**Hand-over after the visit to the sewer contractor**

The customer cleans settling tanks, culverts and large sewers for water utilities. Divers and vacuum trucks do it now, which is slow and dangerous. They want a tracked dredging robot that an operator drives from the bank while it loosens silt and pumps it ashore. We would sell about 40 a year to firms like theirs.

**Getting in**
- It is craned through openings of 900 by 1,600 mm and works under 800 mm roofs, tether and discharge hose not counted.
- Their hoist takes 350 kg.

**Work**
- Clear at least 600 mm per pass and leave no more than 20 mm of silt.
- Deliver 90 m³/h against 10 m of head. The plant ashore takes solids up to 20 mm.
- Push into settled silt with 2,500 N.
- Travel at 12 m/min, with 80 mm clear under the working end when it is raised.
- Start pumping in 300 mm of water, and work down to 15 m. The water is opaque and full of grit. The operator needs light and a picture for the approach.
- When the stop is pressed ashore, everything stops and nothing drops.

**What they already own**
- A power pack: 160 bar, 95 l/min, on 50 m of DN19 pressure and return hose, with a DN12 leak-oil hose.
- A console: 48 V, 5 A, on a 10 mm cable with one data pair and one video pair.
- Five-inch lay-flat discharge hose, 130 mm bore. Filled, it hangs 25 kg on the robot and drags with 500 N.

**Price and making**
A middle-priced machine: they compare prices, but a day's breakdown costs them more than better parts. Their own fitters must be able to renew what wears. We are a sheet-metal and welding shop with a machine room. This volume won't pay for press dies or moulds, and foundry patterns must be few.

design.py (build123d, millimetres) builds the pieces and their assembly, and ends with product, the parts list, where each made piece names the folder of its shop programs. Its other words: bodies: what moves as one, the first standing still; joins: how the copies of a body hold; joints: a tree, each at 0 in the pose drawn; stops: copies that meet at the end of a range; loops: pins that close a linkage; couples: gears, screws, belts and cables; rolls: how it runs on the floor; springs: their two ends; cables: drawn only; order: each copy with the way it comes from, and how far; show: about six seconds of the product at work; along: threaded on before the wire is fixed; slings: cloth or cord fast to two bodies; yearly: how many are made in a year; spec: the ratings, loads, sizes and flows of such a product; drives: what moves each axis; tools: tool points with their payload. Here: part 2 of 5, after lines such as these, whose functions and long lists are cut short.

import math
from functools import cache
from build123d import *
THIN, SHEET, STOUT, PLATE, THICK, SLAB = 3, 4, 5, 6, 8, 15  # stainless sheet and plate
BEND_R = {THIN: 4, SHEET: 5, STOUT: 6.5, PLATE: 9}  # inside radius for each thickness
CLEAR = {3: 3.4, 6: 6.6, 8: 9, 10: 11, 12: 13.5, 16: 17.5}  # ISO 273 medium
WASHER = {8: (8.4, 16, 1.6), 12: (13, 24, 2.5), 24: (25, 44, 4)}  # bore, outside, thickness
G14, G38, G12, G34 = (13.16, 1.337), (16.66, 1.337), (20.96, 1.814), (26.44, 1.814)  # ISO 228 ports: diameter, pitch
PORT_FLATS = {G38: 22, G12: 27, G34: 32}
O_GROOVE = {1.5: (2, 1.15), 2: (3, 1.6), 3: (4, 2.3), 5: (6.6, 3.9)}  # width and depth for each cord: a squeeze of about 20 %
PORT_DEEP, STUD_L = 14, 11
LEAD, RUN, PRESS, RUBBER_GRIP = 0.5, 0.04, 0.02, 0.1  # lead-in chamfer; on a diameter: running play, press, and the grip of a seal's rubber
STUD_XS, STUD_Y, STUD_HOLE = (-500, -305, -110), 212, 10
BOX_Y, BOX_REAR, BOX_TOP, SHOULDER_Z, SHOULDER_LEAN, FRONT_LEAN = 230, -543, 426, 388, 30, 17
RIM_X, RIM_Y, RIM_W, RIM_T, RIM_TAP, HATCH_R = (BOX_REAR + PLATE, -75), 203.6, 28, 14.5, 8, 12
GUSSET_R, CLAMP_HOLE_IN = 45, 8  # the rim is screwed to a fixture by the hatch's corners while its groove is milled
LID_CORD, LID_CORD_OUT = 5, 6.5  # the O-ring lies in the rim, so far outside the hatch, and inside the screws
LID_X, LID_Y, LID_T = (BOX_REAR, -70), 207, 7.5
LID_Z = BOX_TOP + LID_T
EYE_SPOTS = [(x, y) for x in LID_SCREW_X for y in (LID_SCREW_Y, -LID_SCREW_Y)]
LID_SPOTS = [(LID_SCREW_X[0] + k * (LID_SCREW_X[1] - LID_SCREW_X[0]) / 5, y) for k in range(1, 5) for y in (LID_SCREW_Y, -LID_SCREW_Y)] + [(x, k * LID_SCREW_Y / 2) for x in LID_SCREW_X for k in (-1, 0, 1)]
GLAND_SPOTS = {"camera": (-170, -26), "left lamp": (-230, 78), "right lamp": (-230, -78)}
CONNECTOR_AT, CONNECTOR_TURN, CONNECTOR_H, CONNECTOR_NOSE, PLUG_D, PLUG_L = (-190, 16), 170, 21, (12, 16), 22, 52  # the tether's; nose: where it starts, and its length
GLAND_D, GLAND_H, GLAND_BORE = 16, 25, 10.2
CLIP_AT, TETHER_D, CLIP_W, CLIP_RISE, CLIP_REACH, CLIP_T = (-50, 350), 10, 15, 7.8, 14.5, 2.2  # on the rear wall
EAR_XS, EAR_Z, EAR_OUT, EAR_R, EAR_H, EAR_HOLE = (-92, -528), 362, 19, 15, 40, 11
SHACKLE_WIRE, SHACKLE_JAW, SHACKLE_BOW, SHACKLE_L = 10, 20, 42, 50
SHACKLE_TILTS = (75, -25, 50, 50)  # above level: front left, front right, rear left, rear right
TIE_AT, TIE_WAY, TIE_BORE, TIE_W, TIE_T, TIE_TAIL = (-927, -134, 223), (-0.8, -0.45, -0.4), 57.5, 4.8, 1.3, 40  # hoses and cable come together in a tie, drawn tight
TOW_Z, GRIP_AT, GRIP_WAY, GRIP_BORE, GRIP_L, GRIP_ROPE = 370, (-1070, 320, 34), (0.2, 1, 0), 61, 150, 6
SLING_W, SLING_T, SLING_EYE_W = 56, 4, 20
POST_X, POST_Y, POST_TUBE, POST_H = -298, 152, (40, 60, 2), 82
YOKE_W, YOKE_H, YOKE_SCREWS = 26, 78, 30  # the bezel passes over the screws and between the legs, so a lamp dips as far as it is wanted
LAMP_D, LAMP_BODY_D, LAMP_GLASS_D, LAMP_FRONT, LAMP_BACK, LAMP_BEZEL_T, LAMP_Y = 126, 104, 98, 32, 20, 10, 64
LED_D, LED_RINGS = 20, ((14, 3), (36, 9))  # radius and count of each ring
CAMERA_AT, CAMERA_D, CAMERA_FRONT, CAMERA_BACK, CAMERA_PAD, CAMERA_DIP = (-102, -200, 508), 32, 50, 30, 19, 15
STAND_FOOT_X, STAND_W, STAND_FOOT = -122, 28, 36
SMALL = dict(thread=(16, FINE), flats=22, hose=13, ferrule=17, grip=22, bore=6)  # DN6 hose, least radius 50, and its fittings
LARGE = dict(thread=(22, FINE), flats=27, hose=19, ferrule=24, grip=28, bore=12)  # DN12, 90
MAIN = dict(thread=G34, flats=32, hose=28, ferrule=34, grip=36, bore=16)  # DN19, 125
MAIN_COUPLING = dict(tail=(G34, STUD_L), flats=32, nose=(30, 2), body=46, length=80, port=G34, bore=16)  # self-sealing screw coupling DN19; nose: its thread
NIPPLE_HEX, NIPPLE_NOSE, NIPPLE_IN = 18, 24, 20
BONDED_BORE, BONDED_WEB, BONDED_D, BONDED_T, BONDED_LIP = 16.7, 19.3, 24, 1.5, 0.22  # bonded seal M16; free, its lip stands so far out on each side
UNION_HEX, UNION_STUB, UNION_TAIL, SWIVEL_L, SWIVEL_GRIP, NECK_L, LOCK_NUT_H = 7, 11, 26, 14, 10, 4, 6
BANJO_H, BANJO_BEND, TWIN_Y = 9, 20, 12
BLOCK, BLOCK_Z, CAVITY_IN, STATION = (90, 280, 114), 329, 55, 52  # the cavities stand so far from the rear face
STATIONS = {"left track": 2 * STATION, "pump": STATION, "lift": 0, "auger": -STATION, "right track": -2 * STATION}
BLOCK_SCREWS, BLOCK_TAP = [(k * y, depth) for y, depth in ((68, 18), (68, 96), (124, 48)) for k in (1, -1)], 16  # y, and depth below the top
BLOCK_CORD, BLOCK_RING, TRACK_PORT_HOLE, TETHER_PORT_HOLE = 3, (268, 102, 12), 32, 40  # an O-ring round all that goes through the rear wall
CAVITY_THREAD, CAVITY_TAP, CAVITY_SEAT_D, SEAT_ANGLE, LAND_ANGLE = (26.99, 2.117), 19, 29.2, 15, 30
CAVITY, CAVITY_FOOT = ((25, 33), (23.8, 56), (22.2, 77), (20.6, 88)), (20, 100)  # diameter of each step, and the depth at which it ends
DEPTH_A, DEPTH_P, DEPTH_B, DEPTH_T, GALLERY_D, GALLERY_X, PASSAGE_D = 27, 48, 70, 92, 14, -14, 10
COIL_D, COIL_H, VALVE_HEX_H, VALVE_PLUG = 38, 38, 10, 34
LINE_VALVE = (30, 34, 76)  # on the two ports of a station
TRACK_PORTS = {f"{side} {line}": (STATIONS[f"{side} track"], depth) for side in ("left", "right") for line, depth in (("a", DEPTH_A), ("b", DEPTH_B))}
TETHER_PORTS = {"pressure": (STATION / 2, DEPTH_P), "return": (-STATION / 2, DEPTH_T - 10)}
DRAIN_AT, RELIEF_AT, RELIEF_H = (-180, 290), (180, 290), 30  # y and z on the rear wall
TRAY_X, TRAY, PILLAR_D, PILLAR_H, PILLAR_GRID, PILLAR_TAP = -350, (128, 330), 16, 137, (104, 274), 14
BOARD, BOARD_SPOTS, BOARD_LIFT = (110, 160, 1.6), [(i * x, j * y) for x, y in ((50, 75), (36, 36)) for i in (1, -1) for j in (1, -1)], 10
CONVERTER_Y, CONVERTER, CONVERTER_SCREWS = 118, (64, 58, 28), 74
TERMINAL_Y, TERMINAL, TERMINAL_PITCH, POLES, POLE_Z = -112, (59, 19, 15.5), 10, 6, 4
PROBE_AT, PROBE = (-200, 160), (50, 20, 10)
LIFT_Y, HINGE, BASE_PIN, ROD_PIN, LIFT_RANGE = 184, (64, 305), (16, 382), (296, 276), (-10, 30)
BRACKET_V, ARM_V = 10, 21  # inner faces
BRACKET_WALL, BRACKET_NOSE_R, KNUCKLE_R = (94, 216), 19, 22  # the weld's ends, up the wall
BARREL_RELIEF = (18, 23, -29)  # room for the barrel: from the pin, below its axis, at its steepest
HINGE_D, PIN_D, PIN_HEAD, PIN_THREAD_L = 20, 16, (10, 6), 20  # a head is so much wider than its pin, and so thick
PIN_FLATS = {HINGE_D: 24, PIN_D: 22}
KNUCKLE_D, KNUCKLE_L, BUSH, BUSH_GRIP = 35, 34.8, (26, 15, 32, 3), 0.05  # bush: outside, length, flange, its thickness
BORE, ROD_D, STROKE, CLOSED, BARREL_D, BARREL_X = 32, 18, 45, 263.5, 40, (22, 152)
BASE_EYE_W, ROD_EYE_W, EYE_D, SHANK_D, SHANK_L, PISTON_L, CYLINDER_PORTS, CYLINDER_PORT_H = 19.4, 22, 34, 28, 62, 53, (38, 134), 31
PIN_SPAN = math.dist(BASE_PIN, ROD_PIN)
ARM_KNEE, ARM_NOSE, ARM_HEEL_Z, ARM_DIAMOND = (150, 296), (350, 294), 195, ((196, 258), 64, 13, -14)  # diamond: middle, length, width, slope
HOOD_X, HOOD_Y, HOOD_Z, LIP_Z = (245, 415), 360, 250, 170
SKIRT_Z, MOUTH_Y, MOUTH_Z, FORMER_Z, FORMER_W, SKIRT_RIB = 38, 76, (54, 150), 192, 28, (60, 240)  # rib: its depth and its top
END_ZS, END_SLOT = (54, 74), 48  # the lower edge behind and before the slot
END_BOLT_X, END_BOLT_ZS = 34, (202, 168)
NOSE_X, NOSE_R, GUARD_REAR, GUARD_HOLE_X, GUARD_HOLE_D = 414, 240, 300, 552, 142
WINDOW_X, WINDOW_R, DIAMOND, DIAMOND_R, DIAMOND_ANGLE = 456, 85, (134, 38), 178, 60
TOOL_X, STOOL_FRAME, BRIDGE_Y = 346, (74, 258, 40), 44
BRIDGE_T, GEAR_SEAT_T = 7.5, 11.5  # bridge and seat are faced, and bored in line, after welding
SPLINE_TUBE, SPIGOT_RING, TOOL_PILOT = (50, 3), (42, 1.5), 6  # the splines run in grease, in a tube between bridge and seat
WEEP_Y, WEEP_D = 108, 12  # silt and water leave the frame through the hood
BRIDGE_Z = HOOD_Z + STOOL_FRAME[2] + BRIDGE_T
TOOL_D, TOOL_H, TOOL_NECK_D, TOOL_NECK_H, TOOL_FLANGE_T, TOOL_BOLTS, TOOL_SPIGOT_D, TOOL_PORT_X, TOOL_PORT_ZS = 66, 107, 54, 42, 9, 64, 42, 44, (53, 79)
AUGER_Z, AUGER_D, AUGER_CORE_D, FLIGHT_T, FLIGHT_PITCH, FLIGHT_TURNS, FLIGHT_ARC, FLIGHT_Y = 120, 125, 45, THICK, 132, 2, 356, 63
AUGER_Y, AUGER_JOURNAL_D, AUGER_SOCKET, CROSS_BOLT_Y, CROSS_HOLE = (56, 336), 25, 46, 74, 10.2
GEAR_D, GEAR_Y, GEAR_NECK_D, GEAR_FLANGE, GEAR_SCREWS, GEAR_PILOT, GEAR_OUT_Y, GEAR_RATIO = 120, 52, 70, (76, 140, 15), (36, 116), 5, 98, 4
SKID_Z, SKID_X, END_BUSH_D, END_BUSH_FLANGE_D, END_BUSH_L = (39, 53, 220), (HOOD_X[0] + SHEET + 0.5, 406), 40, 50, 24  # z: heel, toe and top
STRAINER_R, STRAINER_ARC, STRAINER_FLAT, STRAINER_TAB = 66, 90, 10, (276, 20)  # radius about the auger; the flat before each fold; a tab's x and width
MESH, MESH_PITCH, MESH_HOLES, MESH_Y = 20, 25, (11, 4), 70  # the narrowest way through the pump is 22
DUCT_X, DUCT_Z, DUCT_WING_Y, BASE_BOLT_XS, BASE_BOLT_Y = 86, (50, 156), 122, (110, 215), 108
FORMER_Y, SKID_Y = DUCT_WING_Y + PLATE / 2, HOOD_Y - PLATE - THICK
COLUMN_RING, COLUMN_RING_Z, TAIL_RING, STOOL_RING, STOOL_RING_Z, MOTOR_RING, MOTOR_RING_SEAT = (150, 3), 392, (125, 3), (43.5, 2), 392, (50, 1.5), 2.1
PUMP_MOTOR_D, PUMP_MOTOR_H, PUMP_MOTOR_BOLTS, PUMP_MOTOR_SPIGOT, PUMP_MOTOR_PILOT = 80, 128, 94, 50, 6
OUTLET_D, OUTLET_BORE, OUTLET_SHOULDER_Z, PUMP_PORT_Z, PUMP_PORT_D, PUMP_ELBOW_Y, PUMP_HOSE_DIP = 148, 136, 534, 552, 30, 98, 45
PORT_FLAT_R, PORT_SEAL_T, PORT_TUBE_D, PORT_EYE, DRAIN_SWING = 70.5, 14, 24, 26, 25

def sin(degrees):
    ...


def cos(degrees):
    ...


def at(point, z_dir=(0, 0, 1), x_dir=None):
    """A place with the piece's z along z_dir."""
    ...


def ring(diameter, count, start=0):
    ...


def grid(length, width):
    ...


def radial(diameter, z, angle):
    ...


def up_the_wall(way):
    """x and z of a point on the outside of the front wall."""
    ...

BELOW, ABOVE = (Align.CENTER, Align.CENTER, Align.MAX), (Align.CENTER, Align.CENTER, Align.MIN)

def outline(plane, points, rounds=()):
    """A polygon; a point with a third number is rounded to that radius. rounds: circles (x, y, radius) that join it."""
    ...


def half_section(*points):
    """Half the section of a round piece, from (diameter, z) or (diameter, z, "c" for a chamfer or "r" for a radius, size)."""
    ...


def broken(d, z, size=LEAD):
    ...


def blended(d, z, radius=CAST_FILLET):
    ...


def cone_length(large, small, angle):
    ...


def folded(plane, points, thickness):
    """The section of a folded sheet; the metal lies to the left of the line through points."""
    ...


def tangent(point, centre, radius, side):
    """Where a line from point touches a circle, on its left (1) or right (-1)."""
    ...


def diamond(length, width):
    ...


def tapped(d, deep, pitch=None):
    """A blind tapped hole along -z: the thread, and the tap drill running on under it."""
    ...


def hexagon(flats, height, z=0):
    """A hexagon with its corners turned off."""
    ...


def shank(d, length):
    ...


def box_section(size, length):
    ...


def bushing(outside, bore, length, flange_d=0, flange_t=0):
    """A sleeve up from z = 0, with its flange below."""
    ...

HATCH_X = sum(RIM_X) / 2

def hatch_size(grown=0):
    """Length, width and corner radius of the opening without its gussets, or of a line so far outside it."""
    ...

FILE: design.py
CLAMP_SPOTS = grid(*hatch_size(-CLAMP_HOLE_IN)[:2])


def ring_groove(size, cord):
    """For an O-ring that lies on a rounded rectangle (length, width, radius); down from z = 0."""
    width, deep = O_GROOVE[cord]
    with BuildPart() as groove:
        with BuildSketch():
            RectangleRounded(size[0] + width, size[1] + width, size[2] + width / 2)
            RectangleRounded(size[0] - width, size[1] - width, size[2] - width / 2, mode=Mode.SUBTRACT)
        extrude(amount=-deep)
    return groove.part


def make_face_ring(size, cord):
    with BuildPart() as seal:
        with BuildSketch(mode=Mode.PRIVATE) as line:
            RectangleRounded(*size)
        path = line.sketch.wire()
        with BuildSketch(Plane(path @ 0, x_dir=(0, 0, 1), z_dir=path % 0)):
            Circle(cord / 2)
        sweep(path=path)
    return seal.part


def make_rim():
    """The lid's O-ring lies in its top. The screws' holes are blind, so that no water follows a screw into the box."""
    with BuildPart() as rim:
        with BuildSketch():
            with Locations((HATCH_X, 0)):
                RectangleRounded(RIM_X[1] - RIM_X[0], 2 * RIM_Y, 1)
                RectangleRounded(*hatch_size()[:2], GUSSET_R, mode=Mode.SUBTRACT)
        extrude(amount=-RIM_T)
        with Locations((HATCH_X, 0)):
            add(ring_groove(hatch_size(LID_CORD_OUT), LID_CORD), mode=Mode.SUBTRACT)
            with Locations(CLAMP_SPOTS):
                Hole(CLEAR[6] / 2)
        with Locations(LID_SPOTS + EYE_SPOTS):
            add(tapped(6, RIM_TAP), mode=Mode.SUBTRACT)
    return rim.part


def make_lid():
    with BuildPart() as lid:
        with BuildSketch():
            with Locations((sum(LID_X) / 2, 0)):
                RectangleRounded(LID_X[1] - LID_X[0], 2 * LID_Y, 3)
        extrude(amount=-LID_T)
        with Locations(LID_SPOTS + EYE_SPOTS):
            Hole(CLEAR[6] / 2)
        with Locations(CONNECTOR_AT, *GLAND_SPOTS.values()):
            Hole(GLAND_D / 2)
    return lid.part


def make_tether_socket():
    """Underwater bulkhead connector with an elbow; its nose points along +x, and its lead leaves through the stud."""
    with BuildPart() as socket:
        revolve(shank(GLAND_D, THICK), Axis.Z)
        add(hexagon(22, 7))
        revolve(half_section((0, 7), (19, 7), blended(19, CONNECTOR_H + 10, 6), (0, CONNECTOR_H + 10)), Axis.Z)
        with Locations(at((0, 0, CONNECTOR_H), (1, 0, 0))):
            Cylinder(GLAND_D / 2, sum(CONNECTOR_NOSE), align=ABOVE)
        Cylinder(GLAND_BORE / 2, THICK, align=BELOW, mode=Mode.SUBTRACT)
    return socket.part


def make_tether_plug():
    """Moulded on the cable; a ribbed sleeve locks it on the socket."""
    sleeve = 2 * CONNECTOR_NOSE[1]
    with BuildPart() as plug:
        revolve(half_section((GLAND_D, 0), broken(PLUG_D, 0, 1), broken(PLUG_D, sleeve, 2), (GLAND_D, sleeve), (TETHER_D + 3, PLUG_L), (GLAND_BORE, PLUG_L), (GLAND_BORE, PLUG_L - 8), (0, PLUG_L - 8), (0, CONNECTOR_NOSE[1]), (GLAND_D, CONNECTOR_NOSE[1])), Axis.Z)
        with Locations([(x, y, 4) for x, y in ring(PLUG_D + 1, 10)]):
            Cylinder(1.5, sleeve, align=ABOVE, mode=Mode.SUBTRACT)
    return plug.part


def make_lifting_ear():
    with BuildPart() as ear:
        hole, top, bottom = (EAR_OUT, 0), (0, EAR_H / 2), (0, -EAR_H / 2)
        extrude(outline(Plane.XY, [bottom, tangent(bottom, hole, EAR_R, -1), tangent(top, hole, EAR_R, 1), top], [(*hole, EAR_R)]), THICK / 2, both=True)
        with Locations(hole):
            Hole(EAR_HOLE / 2)
    return ear.part


def make_shackle():
    """The pin lies along z and the bow reaches toward +x; the lower eye is tapped."""
    side = (SHACKLE_JAW + SHACKLE_WIRE) / 2
    half = [(0, side), (EAR_R + 2, side), (SHACKLE_L - 20, SHACKLE_BOW / 2), (SHACKLE_L, SHACKLE_BOW / 2)]
    with BuildPart() as bow:
        with BuildLine(Plane.XZ):
            FilletPolyline(*half, *((x, -z) for x, z in half[::-1]), radius=SHACKLE_WIRE)
        with BuildSketch(Plane.YZ):
            with Locations((0, side)):
                Circle(SHACKLE_WIRE / 2 - 0.2)
        sweep()
        with Locations((0, 0, side), (0, 0, -side)):
            Cylinder(SHACKLE_WIRE, SHACKLE_WIRE)
        Hole(10 / 2)
        Cylinder(10.4 / 2, SHACKLE_BOW, align=ABOVE, mode=Mode.SUBTRACT)
    return bow.part


def make_shackle_pin():
    """Its collar tightens on the bow's plain eye."""
    end = SHACKLE_JAW / 2 + SHACKLE_WIRE
    with BuildPart() as pin:
        revolve(half_section((0, -end), broken(10, -end), (10, end), (16, end), (16, end + 3), (0, end + 3)), Axis.Z)
        with Locations(at((0, 0, end + 8), (0, 1, 0))):
            Cylinder(7, 5)
            Hole(2)
    return pin.part


def shackle_place(k):
    side, tilt = (1, -1)[k % 2], SHACKLE_TILTS[k]
    return at((EAR_XS[k // 2], side * (BOX_Y + EAR_OUT), EAR_Z), (-1, 0, 0), (0, side * cos(tilt), sin(tilt)))


TOW_PIN = Vector(BOX_REAR - EAR_OUT, 0, TOW_Z)
TOW_SHACKLE = at(TOW_PIN, (0, 1, 0), (GRIP_AT[0] - TOW_PIN.X, 0, GRIP_AT[2] + GRIP_BORE / 2 - TOW_Z))


def on_tether(point, way):
    """z runs away from the robot, and x lies level."""
    return at(point, way, Vector(way).cross(Vector(0, 0, 1)))


TIE, GRIP = on_tether(TIE_AT, TIE_WAY), on_tether(GRIP_AT, GRIP_WAY)


def make_tether_tie():
    with BuildPart() as tie:
        Cylinder(TIE_BORE / 2 + TIE_T, TIE_W)
        with Locations((0, -TIE_BORE / 2, 0)):
            Box(TIE_W + 1, TIE_W + 2, TIE_W + 3, align=(Align.CENTER, Align.MAX, Align.CENTER))
            Box(TIE_T, TIE_TAIL, TIE_W, align=(Align.CENTER, Align.MAX, Align.CENTER))
        Hole(TIE_BORE / 2)
    return tie.part


def make_tether_grip():
    """A stocking of woven wire round hoses and cable; its rope ends in an eye round the shackle's crown."""
    crown, eye_r = TOW_SHACKLE * Pos(SHACKLE_L, 0, 0), (SHACKLE_WIRE + GRIP_ROPE) / 2 + 0.5
    start, end = (crown * Pos(eye_r, 0, 0)).position, (GRIP * Pos(0, -GRIP_BORE / 2 - GRIP_ROPE / 2 - 0.5, 10)).position
    with BuildPart() as grip:
        with Locations(GRIP):
            Cylinder(GRIP_BORE / 2 + 2, GRIP_L, align=ABOVE)
            Cylinder(GRIP_BORE / 2, GRIP_L, align=ABOVE, mode=Mode.SUBTRACT)
        with Locations(crown):
            Torus(eye_r, GRIP_ROPE / 2)
        with Locations(at(start, end - start, (end - start).cross(Vector(0, 0, 1)))):
            Cylinder(GRIP_ROPE / 2 - 0.5, (end - start).length, align=ABOVE)
    return grip.part


def sling(ends, rows):
    """Webbing with a sewn eye round the crown of each shackle; rows: a point of its middle line, and the way its width lies there."""
    crowns = [shackle_place(k) * Pos(SHACKLE_L, 0, 0) for k in ends]
    eye_r = SHACKLE_WIRE / 2 + SLING_T + 1
    stations = [(crowns[0].position, (1, 0, 0)), *rows, (crowns[1].position, (1, 0, 0))]
    line = Edge.make_spline([Vector(p) for p, _ in stations])
    marks = [0, *(line.param_at_point(p) for p, _ in rows), 1]
    clear = (eye_r - 2) / line.length
    sections = []
    count = round(line.length / 20)
    for step in range(count + 1):
        t = clear + (1 - 2 * clear) * step / count
        k = max(i for i, mark in enumerate(marks[:-1]) if mark <= t)
        share = (t - marks[k]) / (marks[k + 1] - marks[k])
        share = share * share * (3 - 2 * share)
        across, ahead = Vector(stations[k][1]).normalized() * (1 - share) + Vector(stations[k + 1][1]).normalized() * share, line % t
        spread = min(1, min(t - clear, 1 - clear - t) * line.length / 90)
        width = SLING_EYE_W - 2 + (SLING_W - SLING_EYE_W + 2) * spread * spread * (3 - 2 * spread)
        section = Plane(line @ t, x_dir=across - ahead * across.dot(ahead), z_dir=ahead)
        sections.append([section.from_local_coords((i * width / 2, j * SLING_T / 2)) for i, j in ((1, 1), (-1, 1), (-1, -1), (1, -1))])
    selvedges = [Edge.make_spline(list(corners), parameters=list(range(count + 1))) for corners in zip(*sections)]
    sides = [Face.make_surface_from_curves(selvedges[k - 1], selvedges[k]) for k in range(4)]
    with BuildPart() as web:
        add(Solid(Shell([*sides, *(Face(Wire.make_polygon(sections[k])) for k in (0, -1))])).fix())
        with Locations(crowns):
            Cylinder(eye_r, SLING_EYE_W)
            Cylinder(SHACKLE_WIRE / 2, 2 * SLING_EYE_W, mode=Mode.SUBTRACT)
    return web.part


def make_front_sling():
    """Its slack hangs in a fold before the front wall."""
    return sling((1, 0), [
        ((-108, -324, 352), (1, 0, 0)), ((-172, -346, 398), (1, 0, 0.6)), ((-222, -296, 482), (1, 0, 0.5)), ((-203, -205, 556), (1, 0, 0)), ((-188, -126, 536), (1, -0.3, -0.1)), ((-140, -58, 512), (0.6, -0.6, -0.3)),
        ((-104, -8, 500), (0.5, -0.6, -0.5)), ((-68, 24, 492), (0.1, -0.6, -0.7)), ((-36, 6, 462), (0, -0.2, -1)), ((-24, -48, 440), (0, 0.1, -1)), ((-16, -100, 432), (0, 0, -1)), ((-36, -124, 430), (0, 0, -1)),
        ((-54, -96, 432), (0, 0, -1)), ((-54, -24, 428), (0.2, 0, -1)), ((-50, 50, 434), (0.6, 0, -0.8)), ((-48, 104, 466), (1, 0.1, -0.3)), ((-72, 181, 510), (1, 0.2, 0)), ((-95, 246, 466), (1, 0, 0))])


def make_rear_sling():
    """Its slack stands in a coil between the lamps."""
    return sling((3, 2), [
        ((-520, -246, 448), (1, 0, 0)), ((-498, -166, 478), (1, 0, 0.2)), ((-466, -84, 494), (0.7, -0.4, 0.6)), ((-390, -56, 506), (0, -0.3, 1)), ((-310, -72, 516), (0, 0, 1)), ((-232, -76, 520), (0, 0, 1)),
        ((-192, -30, 526), (0, 0, 1)), ((-226, 16, 540), (0, 0, 1)), ((-280, 4, 558), (0, 0, 1)), ((-278, -52, 574), (0, 0, 1)), ((-224, -72, 582), (0, 0, 1)), ((-190, -24, 586), (0, 0, 1)),
        ((-222, 36, 584), (0, 0, 1)), ((-300, 56, 560), (0.2, 0.1, 1)), ((-384, 86, 506), (0.4, 0.6, 0.6)), ((-452, 146, 472), (0.8, 0.6, 0.1)), ((-494, 226, 456), (1, 0.3, 0))])


def make_lamp_post():
    return box_section(POST_TUBE, POST_H)


def make_post_cap():
    with BuildPart() as cap:
        with BuildSketch():
            RectangleRounded(*POST_TUBE[:2], 2 * POST_TUBE[2])
        extrude(amount=-PLATE)
        with Locations(ring(YOKE_SCREWS, 2, 90)):
            Hole(6 / 2)
    return cap.part


def make_lamp_yoke():
    side, top = LAMP_Y + THIN, YOKE_H + YOKE_W / 2
    with BuildPart() as yoke:
        extrude(folded(Plane.YZ, [(-side, top + 1), (-side, 0), (side, 0), (side, top + 1)], THIN), YOKE_W / 2, both=True)
        extrude(outline(Plane.XZ, [(-YOKE_W, -1), (YOKE_W, -1), (YOKE_W, YOKE_H), (-YOKE_W, YOKE_H)], [(0, YOKE_H, YOKE_W / 2)]), 2 * side, both=True, mode=Mode.INTERSECT)
        with Locations(at((0, 0, YOKE_H), (0, 1, 0))):
            Hole(CLEAR[6] / 2)
        with Locations(ring(YOKE_SCREWS, 2, 90)):
            Hole(CLEAR[6] / 2)
    return yoke.part


LED_SPOTS = [spot for radius, count in LED_RINGS for spot in ring(2 * radius, count)]
LAMP_FLOOR = LAMP_FRONT - 20


def make_lamp_housing():
    """It shines along +z and tilts about y."""
    bezel = LAMP_FRONT - LAMP_BEZEL_T
    with BuildPart() as lamp:
        revolve(half_section((0, -LAMP_BACK), blended(LAMP_BODY_D, -LAMP_BACK, 8), (LAMP_BODY_D, bezel), (LAMP_D, bezel), (LAMP_D, bezel + 4), (LAMP_D - 2, bezel + 4), (LAMP_D - 2, bezel + 5), (LAMP_D, bezel + 5), blended(LAMP_D, LAMP_FRONT, 3), broken(LAMP_GLASS_D, LAMP_FRONT, 2), (LAMP_GLASS_D, LAMP_FLOOR), (0, LAMP_FLOOR)), Axis.Z)
        with Locations(at((0, 0, 0), (0, 1, 0))):
            Cylinder(9, 2 * LAMP_Y)
        with Locations(at((0, LAMP_Y, 0), (0, 1, 0)), at((0, -LAMP_Y, 0), (0, -1, 0))):
            Cylinder(6 / 2, 12, align=BELOW, mode=Mode.SUBTRACT)
        with Locations([(x, y, LAMP_FRONT) for x, y in ring((LAMP_D + LAMP_GLASS_D) / 2, 8, 22.5)]):
            Cylinder(2.5, 1, align=ABOVE)  # bezel screws
        with Locations(at((0, 0, -LAMP_BACK), (0, 0, -1))):
            add(hexagon(14, 12))
            Cylinder(3.2, 12, align=ABOVE, mode=Mode.SUBTRACT)
    return lamp.part


def make_lamp_lenses():
    with BuildPart() as lenses:
        with Locations((0, 0, LAMP_FLOOR)):
            Cylinder(LAMP_GLASS_D / 2, 2, align=ABOVE)
        with Locations([(x, y, LAMP_FLOOR) for x, y in LED_SPOTS]):
            Cylinder(LED_D / 2, 13, align=ABOVE)
        with Locations([(x, y, LAMP_FLOOR + 13) for x, y in LED_SPOTS]):
            Cone(3, LED_D / 2 - 2, 5, align=BELOW, mode=Mode.SUBTRACT)
    return lenses.part


def make_lamp_mask():
    with BuildPart() as mask:
        with Locations((0, 0, LAMP_FLOOR + 2)):
            Cylinder(LAMP_GLASS_D / 2, 10, align=ABOVE)
        with Locations(LED_SPOTS):
            Hole(LED_D / 2, LAMP_FRONT)
    return mask.part


def make_lamp_glass():
    with BuildPart() as glass:
        with Locations((0, 0, LAMP_FLOOR + 13)):
            Cylinder(LAMP_GLASS_D / 2, 4, align=ABOVE)
    return glass.part


def make_camera():
    """It looks along +z; its mounting pad faces +y."""
    with BuildPart() as camera:
        revolve(half_section((7, -CAMERA_BACK - 16), (7, -CAMERA_BACK - 32), broken(16, -CAMERA_BACK - 32, 2), (16, -CAMERA_BACK), broken(CAMERA_D, -CAMERA_BACK, 4), (CAMERA_D, CAMERA_FRONT - 18), (CAMERA_D + 4, CAMERA_FRONT - 18), broken(CAMERA_D + 4, CAMERA_FRONT, 1), (CAMERA_D - 6, CAMERA_FRONT), (CAMERA_D - 6, CAMERA_FRONT - 6), (0, CAMERA_FRONT - 6), (0, -CAMERA_BACK - 16)), Axis.Z)
        Box(20, CAMERA_PAD, 26, align=(Align.CENTER, Align.MIN, Align.CENTER))
        with Locations(at((0, CAMERA_PAD, 0), (0, 1, 0))):
            Cylinder(6 / 2, 12, align=BELOW, mode=Mode.SUBTRACT)
    return camera.part


def make_camera_window():
    with BuildPart() as window:
        with Locations((0, 0, CAMERA_FRONT - 6)):
            Cylinder(CAMERA_D / 2 - 3, 4, align=ABOVE)
    return window.part


def make_camera_stand():
    """Origin at the middle of its heel."""
    hole, knee = (CAMERA_AT[0] - STAND_FOOT_X, CAMERA_AT[2] - LID_Z), 16
    back, front = (-STAND_W / 2, knee), (STAND_W / 2, knee)
    with BuildPart() as stand:
        extrude(folded(Plane.YZ, [(0, hole[1] + STAND_W), (0, 0), (STAND_FOOT, 0)], PLATE), 2 * STAND_W, both=True)
        extrude(outline(Plane.XZ, [(-STAND_W / 2, -1), (STAND_W / 2, -1), front, tangent(front, hole, STAND_W / 2, -1), tangent(back, hole, STAND_W / 2, 1), back], [(*hole, STAND_W / 2)]), 2 * STAND_FOOT, both=True, mode=Mode.INTERSECT)
        with Locations(at((hole[0], 0, hole[1]), (0, 1, 0))):
            Hole(CLEAR[6] / 2)
    return stand.part


# ---- Valves, fittings and electrics


def make_manifold():
    """The pressure and return galleries run past all five cavities and open into the side of each; z = 0 is the top, and the cavities stand on x = 0."""
    major = CAVITY_THREAD[0]
    mouth = [(CAVITY_SEAT_D, 0), (major, -cone_length(CAVITY_SEAT_D, major, SEAT_ANGLE)), (major, -CAVITY_TAP), (CAVITY[0][0], -CAVITY_TAP)]
    lands = [corner for (d, deep), (land, _) in zip(CAVITY, CAVITY[1:]) for corner in ((d, -deep), (land, -deep - cone_length(d, land, LAND_ANGLE)))]
    with BuildPart() as block:
        with Locations((-CAVITY_IN, 0, 0)):
            Box(*BLOCK, align=(Align.MIN, Align.CENTER, Align.MAX))
        with BuildPart(mode=Mode.PRIVATE) as cavity:
            revolve(half_section((0, 0), *mouth, *lands, (CAVITY[-1][0], -CAVITY[-1][1]), (CAVITY_FOOT[0], -CAVITY[-1][1]), (CAVITY_FOOT[0], -CAVITY_FOOT[1]), (0, -CAVITY_FOOT[1])), Axis.Z)
        with Locations([(0, y) for y in STATIONS.values()]):
            add(cavity.part, mode=Mode.SUBTRACT)
        with Locations(on_rear_face(0, BLOCK[2] / 2)):
            add(ring_groove(BLOCK_RING, BLOCK_CORD), mode=Mode.SUBTRACT)
        with Locations([on_rear_face(*spot) for spot in BLOCK_SCREWS]):
            add(tapped(8, BLOCK_TAP), mode=Mode.SUBTRACT)
        for place, (d, pitch), bore, deep in manifold_ports().values():
            with Locations(place):
                Cylinder(d / 2, PORT_DEEP, align=BELOW, mode=Mode.SUBTRACT)
                Cylinder(tap_drill(d, pitch) / 2, PORT_DEEP + 3, align=BELOW, mode=Mode.SUBTRACT)
                Cylinder(bore / 2, deep, align=BELOW, mode=Mode.SUBTRACT)
    return block.part


def on_rear_face(y, depth):
    return at((-CAVITY_IN, y, -depth), (-1, 0, 0))


def tap_drill(d, pitch):
    return round((d - pitch) * 4) / 4


def manifold_ports():
    """Each port's place, thread, passage and the passage's depth. The tracks' ports and the tether's face the rear."""
    front = BLOCK[0] - CAVITY_IN
    ports = {name: (on_rear_face(*spot), G38, PASSAGE_D, CAVITY_IN) for name, spot in TRACK_PORTS.items()}
    for name in ("pump", "lift", "auger"):
        for line, depth in (("a", DEPTH_A), ("b", DEPTH_B)):
            ports[f"{name} {line}"] = at((front, STATIONS[name], -depth), (1, 0, 0)), G12 if name == "pump" else G38, PASSAGE_D, front
    for (name, spot), depth in zip(TETHER_PORTS.items(), (DEPTH_P, DEPTH_T)):
        ports[name] = on_rear_face(*spot), G34, tap_drill(*G34), CAVITY_IN + GALLERY_X + GALLERY_D / 2
        for side, way in (("left", 1), ("right", -1)):
            ports[f"{side} {name} plug"] = at((GALLERY_X, way * BLOCK[1] / 2, -depth), (0, way, 0), (-1, 0, 0)), G12, GALLERY_D, BLOCK[1] / 2
    return ports


def make_valve():
    """Proportional cartridge with two coils; a seal sits on each of its three steps, and its plug faces +x."""
    neck = CAVITY_TAP - 4
    lands = [corner for (_, deep), (d, _) in zip(CAVITY, CAVITY[1:]) for corner in ((d - 5, -deep - 2), (d - 0.1, -deep - 2), (d - 0.1, -deep - 7), (d - 6.6, -deep - 7))]
    top = VALVE_HEX_H + 2 * COIL_H
    with BuildPart() as valve:
        revolve(half_section((0, 0), (CAVITY_THREAD[0], 0), (CAVITY_THREAD[0], -neck), (lands[0][0], -neck), *lands[:-1], (0, lands[-1][1])), Axis.Z)
        add(hexagon(32, VALVE_HEX_H))
        with Locations([(0, 0, VALVE_HEX_H + k * COIL_H) for k in range(2)]):
            add(bushing(COIL_D, 16, COIL_H - 1))
        Cylinder(9, top, align=ABOVE)
        add(hexagon(19, 8, top - 1))
        with Locations((VALVE_PLUG, 0, VALVE_HEX_H + COIL_H)):
            Box(VALVE_PLUG - 12, 20, 40, align=(Align.MAX, Align.CENTER, Align.CENTER))
    return valve.part


LINE_PORT_YS = [k * (DEPTH_B - DEPTH_A) / 2 for k in (1, -1)]


def line_valve():
    """Two hollow bolts hold it on the manifold, and take the hose ends."""
    height, width, length = LINE_VALVE
    with BuildPart() as valve:
        Box(width, length, height, align=ABOVE)
        for y in LINE_PORT_YS:
            revolve(Pos(0, y, 0) * Rot(0, 0, 90) * shank(G38[0], STUD_L), Axis((0, y, 0), (0, 0, 1)))
        with Locations([(0, y, height) for y in LINE_PORT_YS]):
            Hole(G38[0] / 2, PORT_DEEP)
            Hole(SMALL["bore"] / 2)
    return valve.part


def make_check_valve():
    """Holds the head: a line opens only while the other is under pressure."""
    return line_valve()


def make_cross_relief_valve():
    """In a jam it lets the auger motor's oil over into the other line, whichever way the motor turns; its setting lies under a cap."""
    with BuildPart() as valve:
        add(line_valve())
        with Locations(at((0, LINE_VALVE[2] / 2, LINE_VALVE[0] / 2), (0, 1, 0))):
            add(hexagon(19, 14))
    return valve.part


def make_relief_valve():
    """Lets oil or air out of the box at 0.3 bar over the water outside; its knob is pulled to vent the box before the lid comes off."""
    with BuildPart() as valve:
        revolve(shank(G34[0], PLATE + LOCK_NUT_H + 4), Axis.Z)
        add(hexagon(MAIN["flats"], UNION_HEX))
        revolve(half_section((0, UNION_HEX), (30, UNION_HEX), broken(30, RELIEF_H, 2), (6, RELIEF_H), (6, RELIEF_H + 4), (14, RELIEF_H + 4), broken(14, RELIEF_H + 8, 1), (0, RELIEF_H + 8)), Axis.Z)
        Cylinder(10, PLATE + LOCK_NUT_H + 4, align=BELOW, mode=Mode.SUBTRACT)
        with Locations([radial(30, (UNION_HEX + RELIEF_H) / 2, angle) for angle in range(0, 360, 60)]):
            Cylinder(5, 4, align=BELOW, mode=Mode.SUBTRACT)  # the outlets
    return valve.part


def make_tray_pillar():
    with BuildPart() as pillar:
        revolve(half_section((0, 0), broken(PILLAR_D, 0, 1), broken(PILLAR_D, PILLAR_H), (0, PILLAR_H)), Axis.Z)
        with Locations((0, 0, PILLAR_H)):
            add(tapped(6, PILLAR_TAP), mode=Mode.SUBTRACT)
    return pillar.part


CONVERTER_SPOTS = [(x, CONVERTER_Y) for x, _ in ring(CONVERTER_SCREWS, 2)]
TERMINAL_SPOTS = [(x, TERMINAL_Y) for x, _ in ring((POLES - 2) * TERMINAL_PITCH, 2)]
POLE_XS = [(k - (POLES - 1) / 2) * TERMINAL_PITCH for k in range(POLES)]


def make_tray():
    with BuildPart() as tray:
        with BuildSketch():
            RectangleRounded(*TRAY, 6)
        extrude(amount=-THIN)
        with Locations(grid(*PILLAR_GRID)):
            Hole(CLEAR[6] / 2)
        with Locations(BOARD_SPOTS + CONVERTER_SPOTS + TERMINAL_SPOTS):
            Hole(3 / 2)
    return tray.part


def make_driver_board():
    with BuildPart() as board:
        Box(*BOARD, align=ABOVE)
        with Locations(BOARD_SPOTS):
            Hole(3.2 / 2)
    return board.part


def make_converter():
    with BuildPart() as case:
        Box(*CONVERTER, align=ABOVE)
        with Locations([(0, 8 * k, CONVERTER[2]) for k in range(-3, 4)]):
            Box(CONVERTER[0], 4, 8, align=BELOW, mode=Mode.SUBTRACT)  # between the fins
        Box(CONVERTER_SCREWS + 10, 20, 3, align=ABOVE)
        with Locations(ring(CONVERTER_SCREWS, 2)):
            Hole(CLEAR[3] / 2)
    return case.part


def make_terminal_strip():
    with BuildPart() as strip:
        Box(*TERMINAL, align=ABOVE)
        with Locations([(x + TERMINAL_PITCH / 2, 0, 7) for x in POLE_XS[:-1]]):
            Box(2, TERMINAL[1], TERMINAL[2], align=ABOVE, mode=Mode.SUBTRACT)
            Cylinder(3, TERMINAL[2], align=ABOVE, mode=Mode.SUBTRACT)
            Hole(3.2 / 2)
        with Locations([at((x, 0, POLE_Z), (0, 1, 0)) for x in POLE_XS]):
            Hole(3.5 / 2)
        with Locations([(x, way * TERMINAL[1] / 4, TERMINAL[2]) for x in POLE_XS for way in (1, -1)]):
            Hole(2, 3)  # over the clamping screws
    return strip.part


def make_leak_probe():
    with BuildPart() as probe:
        with Locations((-PROBE[1] / 2, 0, 0)):
            Box(PROBE[0], PROBE[1], PLATE, align=(Align.MIN, Align.CENTER, Align.MIN))
        with Locations((PROBE[0] - PROBE[1], 0, 0)):
            Box(PROBE[1], PROBE[1], PROBE[2], align=ABOVE)
        Hole(STUD_HOLE / 2)
    return probe.part


def ferrule(size, z):
    """The crimped sleeve of a hose end, up from z."""
    top = z + NECK_L + size["grip"]
    return half_section((0, z - 1), (size["ferrule"] - 5, z - 1), (size["ferrule"] - 5, z + NECK_L), broken(size["ferrule"], z + NECK_L, 1), (size["ferrule"], top), (size["hose"] + 0.4, top), (size["hose"] + 0.4, top - 8), (0, top - 8))


def hose_mouth(size, z):
    return z + NECK_L + size["grip"]


def make_union(size):
    """Bulkhead union; z = 0 is the outside of the wall."""
    d = size["thread"][0]
    with BuildPart() as union:
        revolve(half_section((0, -UNION_TAIL), broken(d, -UNION_TAIL, 1), broken(d, UNION_HEX + UNION_STUB, 1), (0, UNION_HEX + UNION_STUB)), Axis.Z)
        add(hexagon(size["flats"], UNION_HEX))
        Hole(size["bore"] / 2)
    return union.part


def make_adaptor():
    """From a G3/8 port to a swivel nut."""
    with BuildPart() as adaptor:
        revolve(half_section((0, -STUD_L), broken(G38[0], -STUD_L), (G38[0], 0), (SMALL["thread"][0], 0), broken(SMALL["thread"][0], UNION_HEX + UNION_STUB, 1), (0, UNION_HEX + UNION_STUB)), Axis.Z)
        add(hexagon(SMALL["flats"], UNION_HEX))
        Hole(SMALL["bore"] / 2)
    return adaptor.part


def make_nipple(size):
    """The robot's half of a screw coupling; each half shuts itself when they part."""
    ((d, _), length), (nose, _) = size["tail"], size["nose"]
    with BuildPart() as nipple:
        revolve(shank(d, length), Axis.Z)
        add(hexagon(size["flats"], NIPPLE_HEX))
        revolve(half_section((0, NIPPLE_HEX), (nose, NIPPLE_HEX), broken(nose, NIPPLE_HEX + NIPPLE_NOSE, 1), (0, NIPPLE_HEX + NIPPLE_NOSE)), Axis.Z)
        Hole(size["bore"] / 2)
    return nipple.part

def make_coupler(size):
    """The hose's half, with its threaded sleeve."""
    body, length = size["body"], size["length"]
    with BuildPart() as coupler:
        revolve(half_section((0, 0), broken(body, 0, 1), broken(body, length / 2, 1), (body - 4, length / 2), broken(body - 4, length - NIPPLE_HEX, 1), (0, length - NIPPLE_HEX)), Axis.Z)
        add(hexagon(PORT_FLATS[size["port"]], NIPPLE_HEX, length - NIPPLE_HEX))
        Cylinder(size["nose"][0] / 2, NIPPLE_IN, align=ABOVE, mode=Mode.SUBTRACT)
        with Locations((0, 0, length)):
            Hole(size["port"][0] / 2, PORT_DEEP)
        Hole(size["bore"] / 2)
    return coupler.part


def make_return_coupler():
    """The return's halves are the other way round, so that the two hoses can't be crossed: this one is the robot's."""
    ((d, _), stud), body, length = MAIN_COUPLING["tail"], MAIN_COUPLING["body"], MAIN_COUPLING["length"]
    with BuildPart() as coupler:
        revolve(shank(d, stud), Axis.Z)
        add(hexagon(MAIN_COUPLING["flats"], NIPPLE_HEX))
        revolve(half_section((0, NIPPLE_HEX), broken(body - 4, NIPPLE_HEX, 1), (body - 4, length / 2), broken(body, length / 2, 1), broken(body, length, 1), (0, length)), Axis.Z)
        with Locations((0, 0, length)):
            Hole(MAIN_COUPLING["nose"][0] / 2, NIPPLE_IN)
        Hole(MAIN_COUPLING["bore"] / 2)
    return coupler.part


def make_return_nipple():
    """The return hose's half; z = 0 is its nose."""
    nose = MAIN_COUPLING["nose"][0]
    with BuildPart() as nipple:
        revolve(half_section((0, 0), broken(nose, 0, 1), (nose, NIPPLE_NOSE), (0, NIPPLE_NOSE)), Axis.Z)
        add(hexagon(MAIN_COUPLING["flats"], NIPPLE_HEX, NIPPLE_NOSE))
        with Locations((0, 0, NIPPLE_NOSE + NIPPLE_HEX)):
            Hole(MAIN_COUPLING["port"][0] / 2, PORT_DEEP)
        Hole(MAIN_COUPLING["bore"] / 2)
    return nipple.part


def make_bonded_ring():
    with BuildPart() as seal:
        Cylinder(BONDED_D / 2, BONDED_T, align=ABOVE)
        Hole(BONDED_WEB / 2)
    return seal.part


def make_bonded_lip():
    step, top = (BONDED_WEB - BONDED_BORE) / 4, BONDED_T + BONDED_LIP
    with BuildPart() as lip:
        revolve(half_section((BONDED_BORE, 0.3 * BONDED_T), (BONDED_BORE + step, -BONDED_LIP), (BONDED_BORE + 2 * step, -BONDED_LIP), (BONDED_WEB, 0), (BONDED_WEB, BONDED_T), (BONDED_BORE + 2 * step, top), (BONDED_BORE + step, top), (BONDED_BORE, 0.7 * BONDED_T)), Axis.Z)
    return lip.part


def make_union_nut(size):
    with BuildPart() as nut:
        add(hexagon(size["flats"], LOCK_NUT_H))
        Hole(size["thread"][0] / 2)
    return nut.part


def make_swivel_end(size):
    with BuildPart() as end:
        add(hexagon(size["flats"] - 2, SWIVEL_L))
        revolve(ferrule(size, SWIVEL_L), Axis.Z)
        Cylinder(size["thread"][0] / 2, SWIVEL_GRIP, align=ABOVE, mode=Mode.SUBTRACT)
        Hole(size["bore"] / 2)
    return end.part


def make_male_end(size, port):
    with BuildPart() as end:
        revolve(shank(port[0], STUD_L), Axis.Z)
        add(hexagon(PORT_FLATS[port], UNION_HEX))
        revolve(ferrule(size, UNION_HEX), Axis.Z)
        Hole(size["bore"] / 2)
    return end.part


def make_twin_end():
    """One port feeds two hoses."""
    with BuildPart() as end:
        revolve(shank(G38[0], STUD_L), Axis.Z)
        add(hexagon(SMALL["flats"], UNION_HEX))
        with BuildSketch(Plane.XY.offset(UNION_HEX)):
            SlotCenterToCenter(2 * TWIN_Y, 18)
        extrude(amount=UNION_HEX * 2)
        Cylinder(SMALL["bore"] / 2, 4 * UNION_HEX, mode=Mode.SUBTRACT)
        with Locations(at((0, 0, 2 * UNION_HEX), (1, 0, 0))):
            Cylinder(SMALL["bore"] / 2 + 0.5, 2 * TWIN_Y + 4, mode=Mode.SUBTRACT)
        for x in (TWIN_Y, -TWIN_Y):
            revolve(Pos(x, 0, 0) * ferrule(SMALL, 3 * UNION_HEX), Axis((x, 0, 0), (0, 0, 1)))
            with Locations((x, 0, 2 * UNION_HEX)):
                Cylinder(SMALL["bore"] / 2, 30, align=ABOVE, mode=Mode.SUBTRACT)
    return end.part


def banjo(size, port, reach, tail, tube=None, eye=None):
    """A hollow bolt through an eye whose middle lies at reach; its ferrule stands on the plane tail, at the end of a short pipe."""
    tube, eye = tube or port[0] + 3, eye or size["ferrule"] + 2
    with BuildPart() as sleeve:
        revolve(ferrule(size, 0), Axis.Z)
        Hole(size["bore"] / 2)
    with BuildPart() as fitting:
        revolve(shank(port[0], STUD_L), Axis.Z)
        Cylinder(tube / 2, reach, align=ABOVE)
        revolve(half_section((0, reach - eye / 2 + 1), blended(eye + 2, reach - eye / 2 + 1, 3), blended(eye + 2, reach + eye / 2 - 1, 3), (0, reach + eye / 2 - 1)), Axis.Z)
        add(hexagon(eye - 2, 6, reach + eye / 2 - 1))
        with BuildLine(Plane.XZ) as path:
            if tail.origin.Z > reach:
                FilletPolyline((0, reach), (tail.origin.X, reach), (tail.origin.X, tail.origin.Z), radius=BANJO_BEND / 2)
            else:
                Line((0, reach), (tail.origin.X, reach))
        with BuildSketch(Plane.YZ.shift_origin((0, 0, reach))):
            Circle(size["ferrule"] / 2 - 3.5)
        sweep(path=path.line)
        add(tail * sleeve.part)
        with BuildSketch(Plane.YZ.shift_origin((0, 0, reach))):
            Circle(size["bore"] / 2)
        sweep(path=path.line, mode=Mode.SUBTRACT)
        with Locations((0, 0, -STUD_L)):
            Cylinder(size["bore"] / 2 + 0.5, STUD_L + reach + size["bore"] / 2 + 1, align=ABOVE, mode=Mode.SUBTRACT)
    return fitting.part


def side_tail(size, reach):
    return Plane((size["ferrule"], 0, reach), x_dir=(0, 1, 0), z_dir=(1, 0, 0))


PUMP_REACH = PUMP_ELBOW_Y - PUMP_MOTOR_D / 2
BENT_TAIL = Plane((BANJO_BEND + 4, 0, BANJO_H + BANJO_BEND))


def make_cylinder_banjo():
    return banjo(SMALL, G14, BANJO_H, BENT_TAIL)


def make_motor_banjo():
    return banjo(SMALL, G14, BANJO_H, side_tail(SMALL, BANJO_H))


def make_pump_banjo():
    return banjo(LARGE, G12, PUMP_REACH, side_tail(LARGE, PUMP_REACH), PORT_TUBE_D, PORT_EYE)


def make_drain_banjo():
    return banjo(SMALL, G14, PUMP_REACH, side_tail(LARGE, PUMP_REACH), PORT_TUBE_D, PORT_EYE)


PORT_WASHER_Z = PUMP_REACH - PORT_EYE / 2 + 1 - WASHER[24][2]


def make_port_seal():
    """Grips a banjo's bolt, whose eye squeezes it by 2.5 on a flat of the outlet; the bolt may stand 3 off the middle of its hole."""
    return bushing(WASHER[24][1] - 2, PORT_TUBE_D - 1, PORT_SEAL_T)


def make_port_plug():  # ISO 1179 G1/2
    with BuildPart() as plug:
        revolve(shank(G12[0], STUD_L), Axis.Z)
        Cylinder(13, 4, align=ABOVE)
        with BuildSketch(Plane.XY.offset(4)):
            RegularPolygon(5, 6, major_radius=False)
        extrude(amount=-8, mode=Mode.SUBTRACT)
    return plug.part


# ---- Lift


def make_bracket():
    """Welded to the front wall: carries the head's hinge and the foot of a cylinder."""
    low, high = (up_the_wall(way) for way in BRACKET_WALL)
    with BuildPart() as bracket:
        with BuildSketch(Plane.XZ):
            add(outline(Plane.XY, [low, tangent(low, HINGE, KNUCKLE_R, -1), HINGE, (HINGE[0], BASE_PIN[1] - BRACKET_NOSE_R), BASE_PIN, tangent(high, BASE_PIN, BRACKET_NOSE_R, 1), high], [(*HINGE, KNUCKLE_R)]))
            with Locations(Location((*BASE_PIN, 0), BARREL_RELIEF[2])):
                add(outline(Plane.XY, [(BARREL_RELIEF[0], -BARREL_RELIEF[1], 4), (PIN_SPAN, -BARREL_RELIEF[1]), (PIN_SPAN, PIN_SPAN), (BARREL_RELIEF[0], PIN_SPAN)]), mode=Mode.SUBTRACT)
            with Locations(BASE_PIN):
                Circle(BRACKET_NOSE_R)
                Circle(PIN_D / 2, mode=Mode.SUBTRACT)
            with Locations(HINGE):
                Circle(KNUCKLE_R)
                Circle(KNUCKLE_D / 2 + 0.1, mode=Mode.SUBTRACT)
        extrude(amount=PLATE / 2, both=True)
    return bracket.part


def make_knuckle():
    return bushing(KNUCKLE_D, BUSH[0], KNUCKLE_L)


def make_hinge_bush():
    return bushing(BUSH[0] + BUSH_GRIP, HINGE_D + RUN / 2, BUSH[1] - BUSH[3], *BUSH[2:])


def make_arm():
    """From the hinge to the hood; its nose is the lug for the cylinder's rod."""
    centre, length, width, slope = ARM_DIAMOND
    heel = (HOOD_X[0], ARM_HEEL_Z)
    with BuildPart() as arm:
        with BuildSketch(Plane.XZ):
            add(outline(Plane.XY, [tangent(heel, HINGE, KNUCKLE_R, 1), heel, (HOOD_X[0], HOOD_Z), (ARM_NOSE[0], HOOD_Z), (*ARM_NOSE, 6), (*ARM_KNEE, 120), tangent(ARM_KNEE, HINGE, KNUCKLE_R, -1)], [(*HINGE, KNUCKLE_R)]))
            with Locations(centre):
                Polygon(*diamond(length, width), rotation=slope, mode=Mode.SUBTRACT)
            with Locations(HINGE):
                Circle(HINGE_D / 2, mode=Mode.SUBTRACT)
            with Locations(ROD_PIN):
                Circle(PIN_D / 2, mode=Mode.SUBTRACT)
        extrude(amount=PLATE / 2, both=True)
    return arm.part


def pin(d, grip):
    """Head above z = 0, with flats for a spanner; an M12 nut seats its washer on the shoulder."""
    head, end = d + PIN_HEAD[0], -grip - PIN_THREAD_L
    with BuildPart() as bolt:
        revolve(half_section((0, PIN_HEAD[1]), broken(head, PIN_HEAD[1], 1), (head, 0), (d - RUN, 0), broken(d - RUN, -grip), (9.4, -grip), (9.4, -grip - 3), (12, -grip - 3), broken(12, end, 1.3), (0, end)), Axis.Z)
        with Locations([(0, way * (PIN_FLATS[d] + d) / 2, 0) for way in (1, -1)]):
            Box(head, d, PIN_HEAD[1], align=ABOVE, mode=Mode.SUBTRACT)
    return bolt.part


ARM_GRIP, BRACKET_GRIP = 2 * (ARM_V + PLATE), 2 * (BRACKET_V + PLATE)


def make_hinge_pin():
    return pin(HINGE_D, ARM_GRIP)


def make_rod_pin():
    return pin(PIN_D, ARM_GRIP)


def make_base_pin():
    return pin(PIN_D, BRACKET_GRIP)


def make_rod_spacer():
    return bushing(25, PIN_D + 0.25, ARM_V - ROD_EYE_W / 2 - 0.8)


def make_cylinder_barrel():
    """Along z from its foot pin, which lies along y; the ports face +x."""
    start, end = BARREL_X
    with BuildPart() as barrel:
        revolve(half_section((0, start), broken(BARREL_D, start, 3), (BARREL_D, end - 16), (BARREL_D + 1, end - 16), broken(BARREL_D + 1, end, 2), (ROD_D + 0.1, end), (ROD_D + 0.1, start + 8 + PISTON_L + STROKE), (BORE, start + 8 + PISTON_L + STROKE), (BORE, start + 8), (0, start + 8)), Axis.Z)
        with BuildSketch(Plane.XZ):
            Circle(EYE_D / 2)
            Rectangle(EYE_D - 6, start + 1, align=(Align.CENTER, Align.MIN))
            Circle(PIN_D / 2 + RUN / 2, mode=Mode.SUBTRACT)
        extrude(amount=BASE_EYE_W / 2, both=True)
        with Locations([at((CYLINDER_PORT_H, 0, z), (1, 0, 0)) for z in CYLINDER_PORTS]):
            Cylinder(10, CYLINDER_PORT_H - BORE / 2, align=BELOW)
            Cylinder(G14[0] / 2, STUD_L + 1, align=BELOW, mode=Mode.SUBTRACT)
            Cylinder(2, CYLINDER_PORT_H - BORE / 2 + 4, align=BELOW, mode=Mode.SUBTRACT)
    return barrel.part


def make_cylinder_rod():
    """z = 0 is its pin."""
    tail = BARREL_X[0] + 8 - CLOSED
    with BuildPart() as rod:
        revolve(half_section((0, tail), (BORE - 0.1, tail), (BORE - 0.1, tail + PISTON_L), (ROD_D, tail + PISTON_L), (ROD_D, -SHANK_L + 20), (0, -SHANK_L + 20)), Axis.Z)
    return rod.part


def make_rod_eye():
    with BuildPart() as eye:
        revolve(half_section((ROD_D, -SHANK_L), broken(SHANK_D, -SHANK_L, 2), (SHANK_D, -24), (ROD_EYE_W - 2, -12), (0, -12), (0, -SHANK_L + 20), (ROD_D, -SHANK_L + 20)), Axis.Z)
        with Locations(at((0, 0, 0), (0, 1, 0))):
            Cylinder(EYE_D / 2, ROD_EYE_W)
            Hole(PIN_D / 2 + RUN / 2)
    return eye.part


# ---- Head


END_BOLT_SPOTS = [(TOOL_X + k * END_BOLT_X, z) for z in END_BOLT_ZS for k in (1, -1)]


def make_hood():
    with BuildPart() as hood:
        extrude(folded(Plane.XZ, [(HOOD_X[1], LIP_Z), (HOOD_X[1], HOOD_Z), (HOOD_X[0], HOOD_Z), (HOOD_X[0], SKIRT_Z)], SHEET), HOOD_Y, both=True)
        with Locations((TOOL_X, 0, HOOD_Z)):
            Hole(SPLINE_TUBE[0] / 2 + 0.5, SHEET)
            with Locations(ring(2 * WEEP_Y, 2, 90)):
                Hole(WEEP_D / 2, SHEET)
            with Locations(grid(*GEAR_SCREWS)):
                Hole(CLEAR[8] / 2, SHEET)
        with BuildSketch(Plane.YZ.offset(HOOD_X[0])):
            with Locations((0, sum(MOUTH_Z) / 2)):
                RectangleRounded(2 * MOUTH_Y, MOUTH_Z[1] - MOUTH_Z[0], BEND_R[SHEET])
        extrude(amount=SHEET, mode=Mode.SUBTRACT)
    return hood.part


HOOD_REAR, HOOD_FRONT, HOOD_TOP = HOOD_X[0] + SHEET, HOOD_X[1] - SHEET, HOOD_Z - SHEET  # inner faces
HOOD_CORNERS = [(x, HOOD_TOP, BEND_R[SHEET] + 0.5) for x in (HOOD_FRONT, HOOD_REAR)]


def make_hood_end():
    """The auger's bush goes up its slot."""
    behind, before, crown = TOOL_X - END_SLOT / 2, TOOL_X + END_SLOT / 2, AUGER_Z + END_SLOT / 2
    slot = [(behind, END_ZS[0], 4), (behind, crown, END_BUSH_D / 2), (before, crown, END_BUSH_D / 2), (before, END_ZS[1], 4)]
    with BuildPart() as end:
        extrude(outline(Plane.XZ, [(HOOD_REAR, SKIRT_Z), *slot, (HOOD_X[1], END_ZS[1], 4), (HOOD_X[1], LIP_Z - 0.5), (HOOD_FRONT, LIP_Z - 0.5), *HOOD_CORNERS]), PLATE / 2, both=True)
        with Locations([at((x, 0, z), (0, 1, 0)) for x, z in END_BOLT_SPOTS]):
            Hole(CLEAR[8] / 2)
    return end.part


def make_hood_former():
    """Ties the skirt, which carries the pump, to the hood's top; it ends above the strainer."""
    under = HOOD_TOP - FORMER_W
    with BuildPart() as former:
        extrude(outline(Plane.XZ, [(HOOD_REAR, FORMER_Z), (HOOD_REAR + FORMER_W, FORMER_Z, 6), (HOOD_REAR + 3 * FORMER_W, under, 40), (HOOD_FRONT, under), *HOOD_CORNERS]), PLATE / 2, both=True)
    return former.part


def make_skirt_rib():
    """Behind the skirt: it leads the pump's load from a wing of the duct up to a former."""
    (depth, top), skirt = SKIRT_RIB, HOOD_X[0]
    with BuildPart() as rib:
        extrude(outline(Plane.XZ, [(skirt, DUCT_Z[0]), (skirt, top), (skirt - FORMER_W, top, 6), (skirt - depth, FORMER_Z, 6), (skirt - depth, DUCT_Z[1] - FORMER_W, 6), (skirt - 2 * PLATE, DUCT_Z[0], 3)]), PLATE / 2, both=True)
    return rib.part


STRAINER_NOSE = STRAINER_FLAT + (BEND_R[SHEET] + SHEET) * math.tan(math.radians(90 - STRAINER_ARC / 4))  # from the arc's end to where the fold's two faces would meet
STRAINER_HALF = STRAINER_R * sin(STRAINER_ARC / 2) + STRAINER_NOSE * cos(STRAINER_ARC / 2)  # half its height


def make_skid():
    """Carries an end of the auger and of the strainer, and slides on the floor when the head is right down."""
    with BuildPart() as skid:
        extrude(outline(Plane.XZ, [(SKID_X[0], SKID_Z[0], 6), (SKID_X[1], SKID_Z[1], 45), (SKID_X[1], SKID_Z[2], 6), (SKID_X[0], SKID_Z[2], 6)]), THICK / 2, both=True)
        with Locations([(STRAINER_TAB[0], 0, AUGER_Z + way * (STRAINER_HALF + 0.2 - THICK / 2)) for way in (1, -1)]):
            Box(STRAINER_TAB[1] + 0.4, THICK, THICK, mode=Mode.SUBTRACT)
        with Locations(at((TOOL_X, 0, AUGER_Z), (0, 1, 0))):
            Hole(END_BUSH_D / 2)
        with Locations([at((x, 0, z), (0, 1, 0)) for x, z in END_BOLT_SPOTS]):
            Hole(8 / 2)
    return skid.part


END_BUSH_FLANGE_T = HOOD_Y - PLATE - THICK - AUGER_Y[1] - 1.5


def make_end_bush():
    return bushing(END_BUSH_D + 0.1, AUGER_JOURNAL_D + 0.4, END_BUSH_L - 10, END_BUSH_FLANGE_D, END_BUSH_FLANGE_T)


def make_guard_plate():
    """The outer arms stand in its two slots, and the inner arms in its window."""
    window_y = LIFT_Y - ARM_V + 0.1
    with BuildPart() as guard:
        with BuildSketch():
            with BuildLine():
                Polyline((NOSE_X, -NOSE_R), (GUARD_REAR, -NOSE_R), (GUARD_REAR, NOSE_R), (NOSE_X, NOSE_R))
                ThreePointArc((NOSE_X, NOSE_R), (NOSE_X + NOSE_R, 0), (NOSE_X, -NOSE_R))
            make_face()
            add(outline(Plane.XY, [(0, -window_y), (WINDOW_X, -window_y, WINDOW_R), (WINDOW_X, window_y, WINDOW_R), (0, window_y)]), mode=Mode.SUBTRACT)
            with Locations([(ARM_NOSE[0] + 0.2, side * (LIFT_Y + ARM_V + PLATE / 2)) for side in (1, -1)]):
                Rectangle(ARM_NOSE[0], PLATE + 0.2, align=(Align.MAX, Align.CENTER), mode=Mode.SUBTRACT)
            with Locations((GUARD_HOLE_X, 0)):
                Circle(GUARD_HOLE_D / 2, mode=Mode.SUBTRACT)
            with Locations((NOSE_X, 0)):
                with PolarLocations(DIAMOND_R, 2, -DIAMOND_ANGLE, 4 * DIAMOND_ANGLE):
                    Polygon(*diamond(*DIAMOND), rotation=90, mode=Mode.SUBTRACT)
        extrude(amount=PLATE)
    return guard.part


def frame_strip(length):
    with BuildPart() as strip:
        Box(length, SHEET, STOOL_FRAME[2], align=ABOVE)
    return strip.part


def make_frame_side():
    return frame_strip(STOOL_FRAME[1])


def make_frame_end():
    return frame_strip(STOOL_FRAME[0] - 2 * SHEET)


def make_bridge():
    with BuildPart() as bridge:
        Box(STOOL_FRAME[0], 2 * BRIDGE_Y, BRIDGE_T, align=BELOW)
        Hole(TOOL_SPIGOT_D / 2)
        chamfer(bridge.edges().filter_by(GeomType.CIRCLE).sort_by(Axis.Z)[-1], MOTOR_RING_SEAT)
        with Locations(ring(TOOL_BOLTS, 2, 90)):
            Hole(8 / 2)
    return bridge.part


def make_gear_seat():
    """Welded under the hood; its bore centres the bevel box under the motor."""
    with BuildPart() as seat:
        with BuildSketch():
            RectangleRounded(*GEAR_FLANGE[:2], 8)
        extrude(amount=-GEAR_SEAT_T)
        Hole(TOOL_SPIGOT_D / 2)
        chamfer(seat.edges(Select.LAST).filter_by(GeomType.CIRCLE).sort_by(Axis.Z)[0], MOTOR_RING_SEAT)
        with Locations(grid(*GEAR_SCREWS)):
            Hole(CLEAR[8] / 2)
    return seat.part


SPLINE_TUBE_L = BRIDGE_Z - BRIDGE_T - HOOD_TOP


def make_spline_housing():
    """Welded tight all round: to the bridge from outside, and to the seat through its bore. An O-ring shuts each end, and it is packed with grease."""
    with BuildPart() as tube:
        Cylinder(SPLINE_TUBE[0] / 2, SPLINE_TUBE_L, align=ABOVE)
        Hole(SPLINE_TUBE[0] / 2 - SPLINE_TUBE[1])
    return tube.part


STRAINER_Y, STRAINER_BACK = SKID_Y - 0.5, SKID_X[0] - TOOL_X
MESH_YS = [side * (MESH_Y + k * MESH_PITCH) for side in (1, -1) for k in range(MESH_HOLES[0])]
MESH_ROWS = [(k - (MESH_HOLES[1] - 1) / 2) * MESH_PITCH for k in range(MESH_HOLES[1])]  # along the middle of the sheet
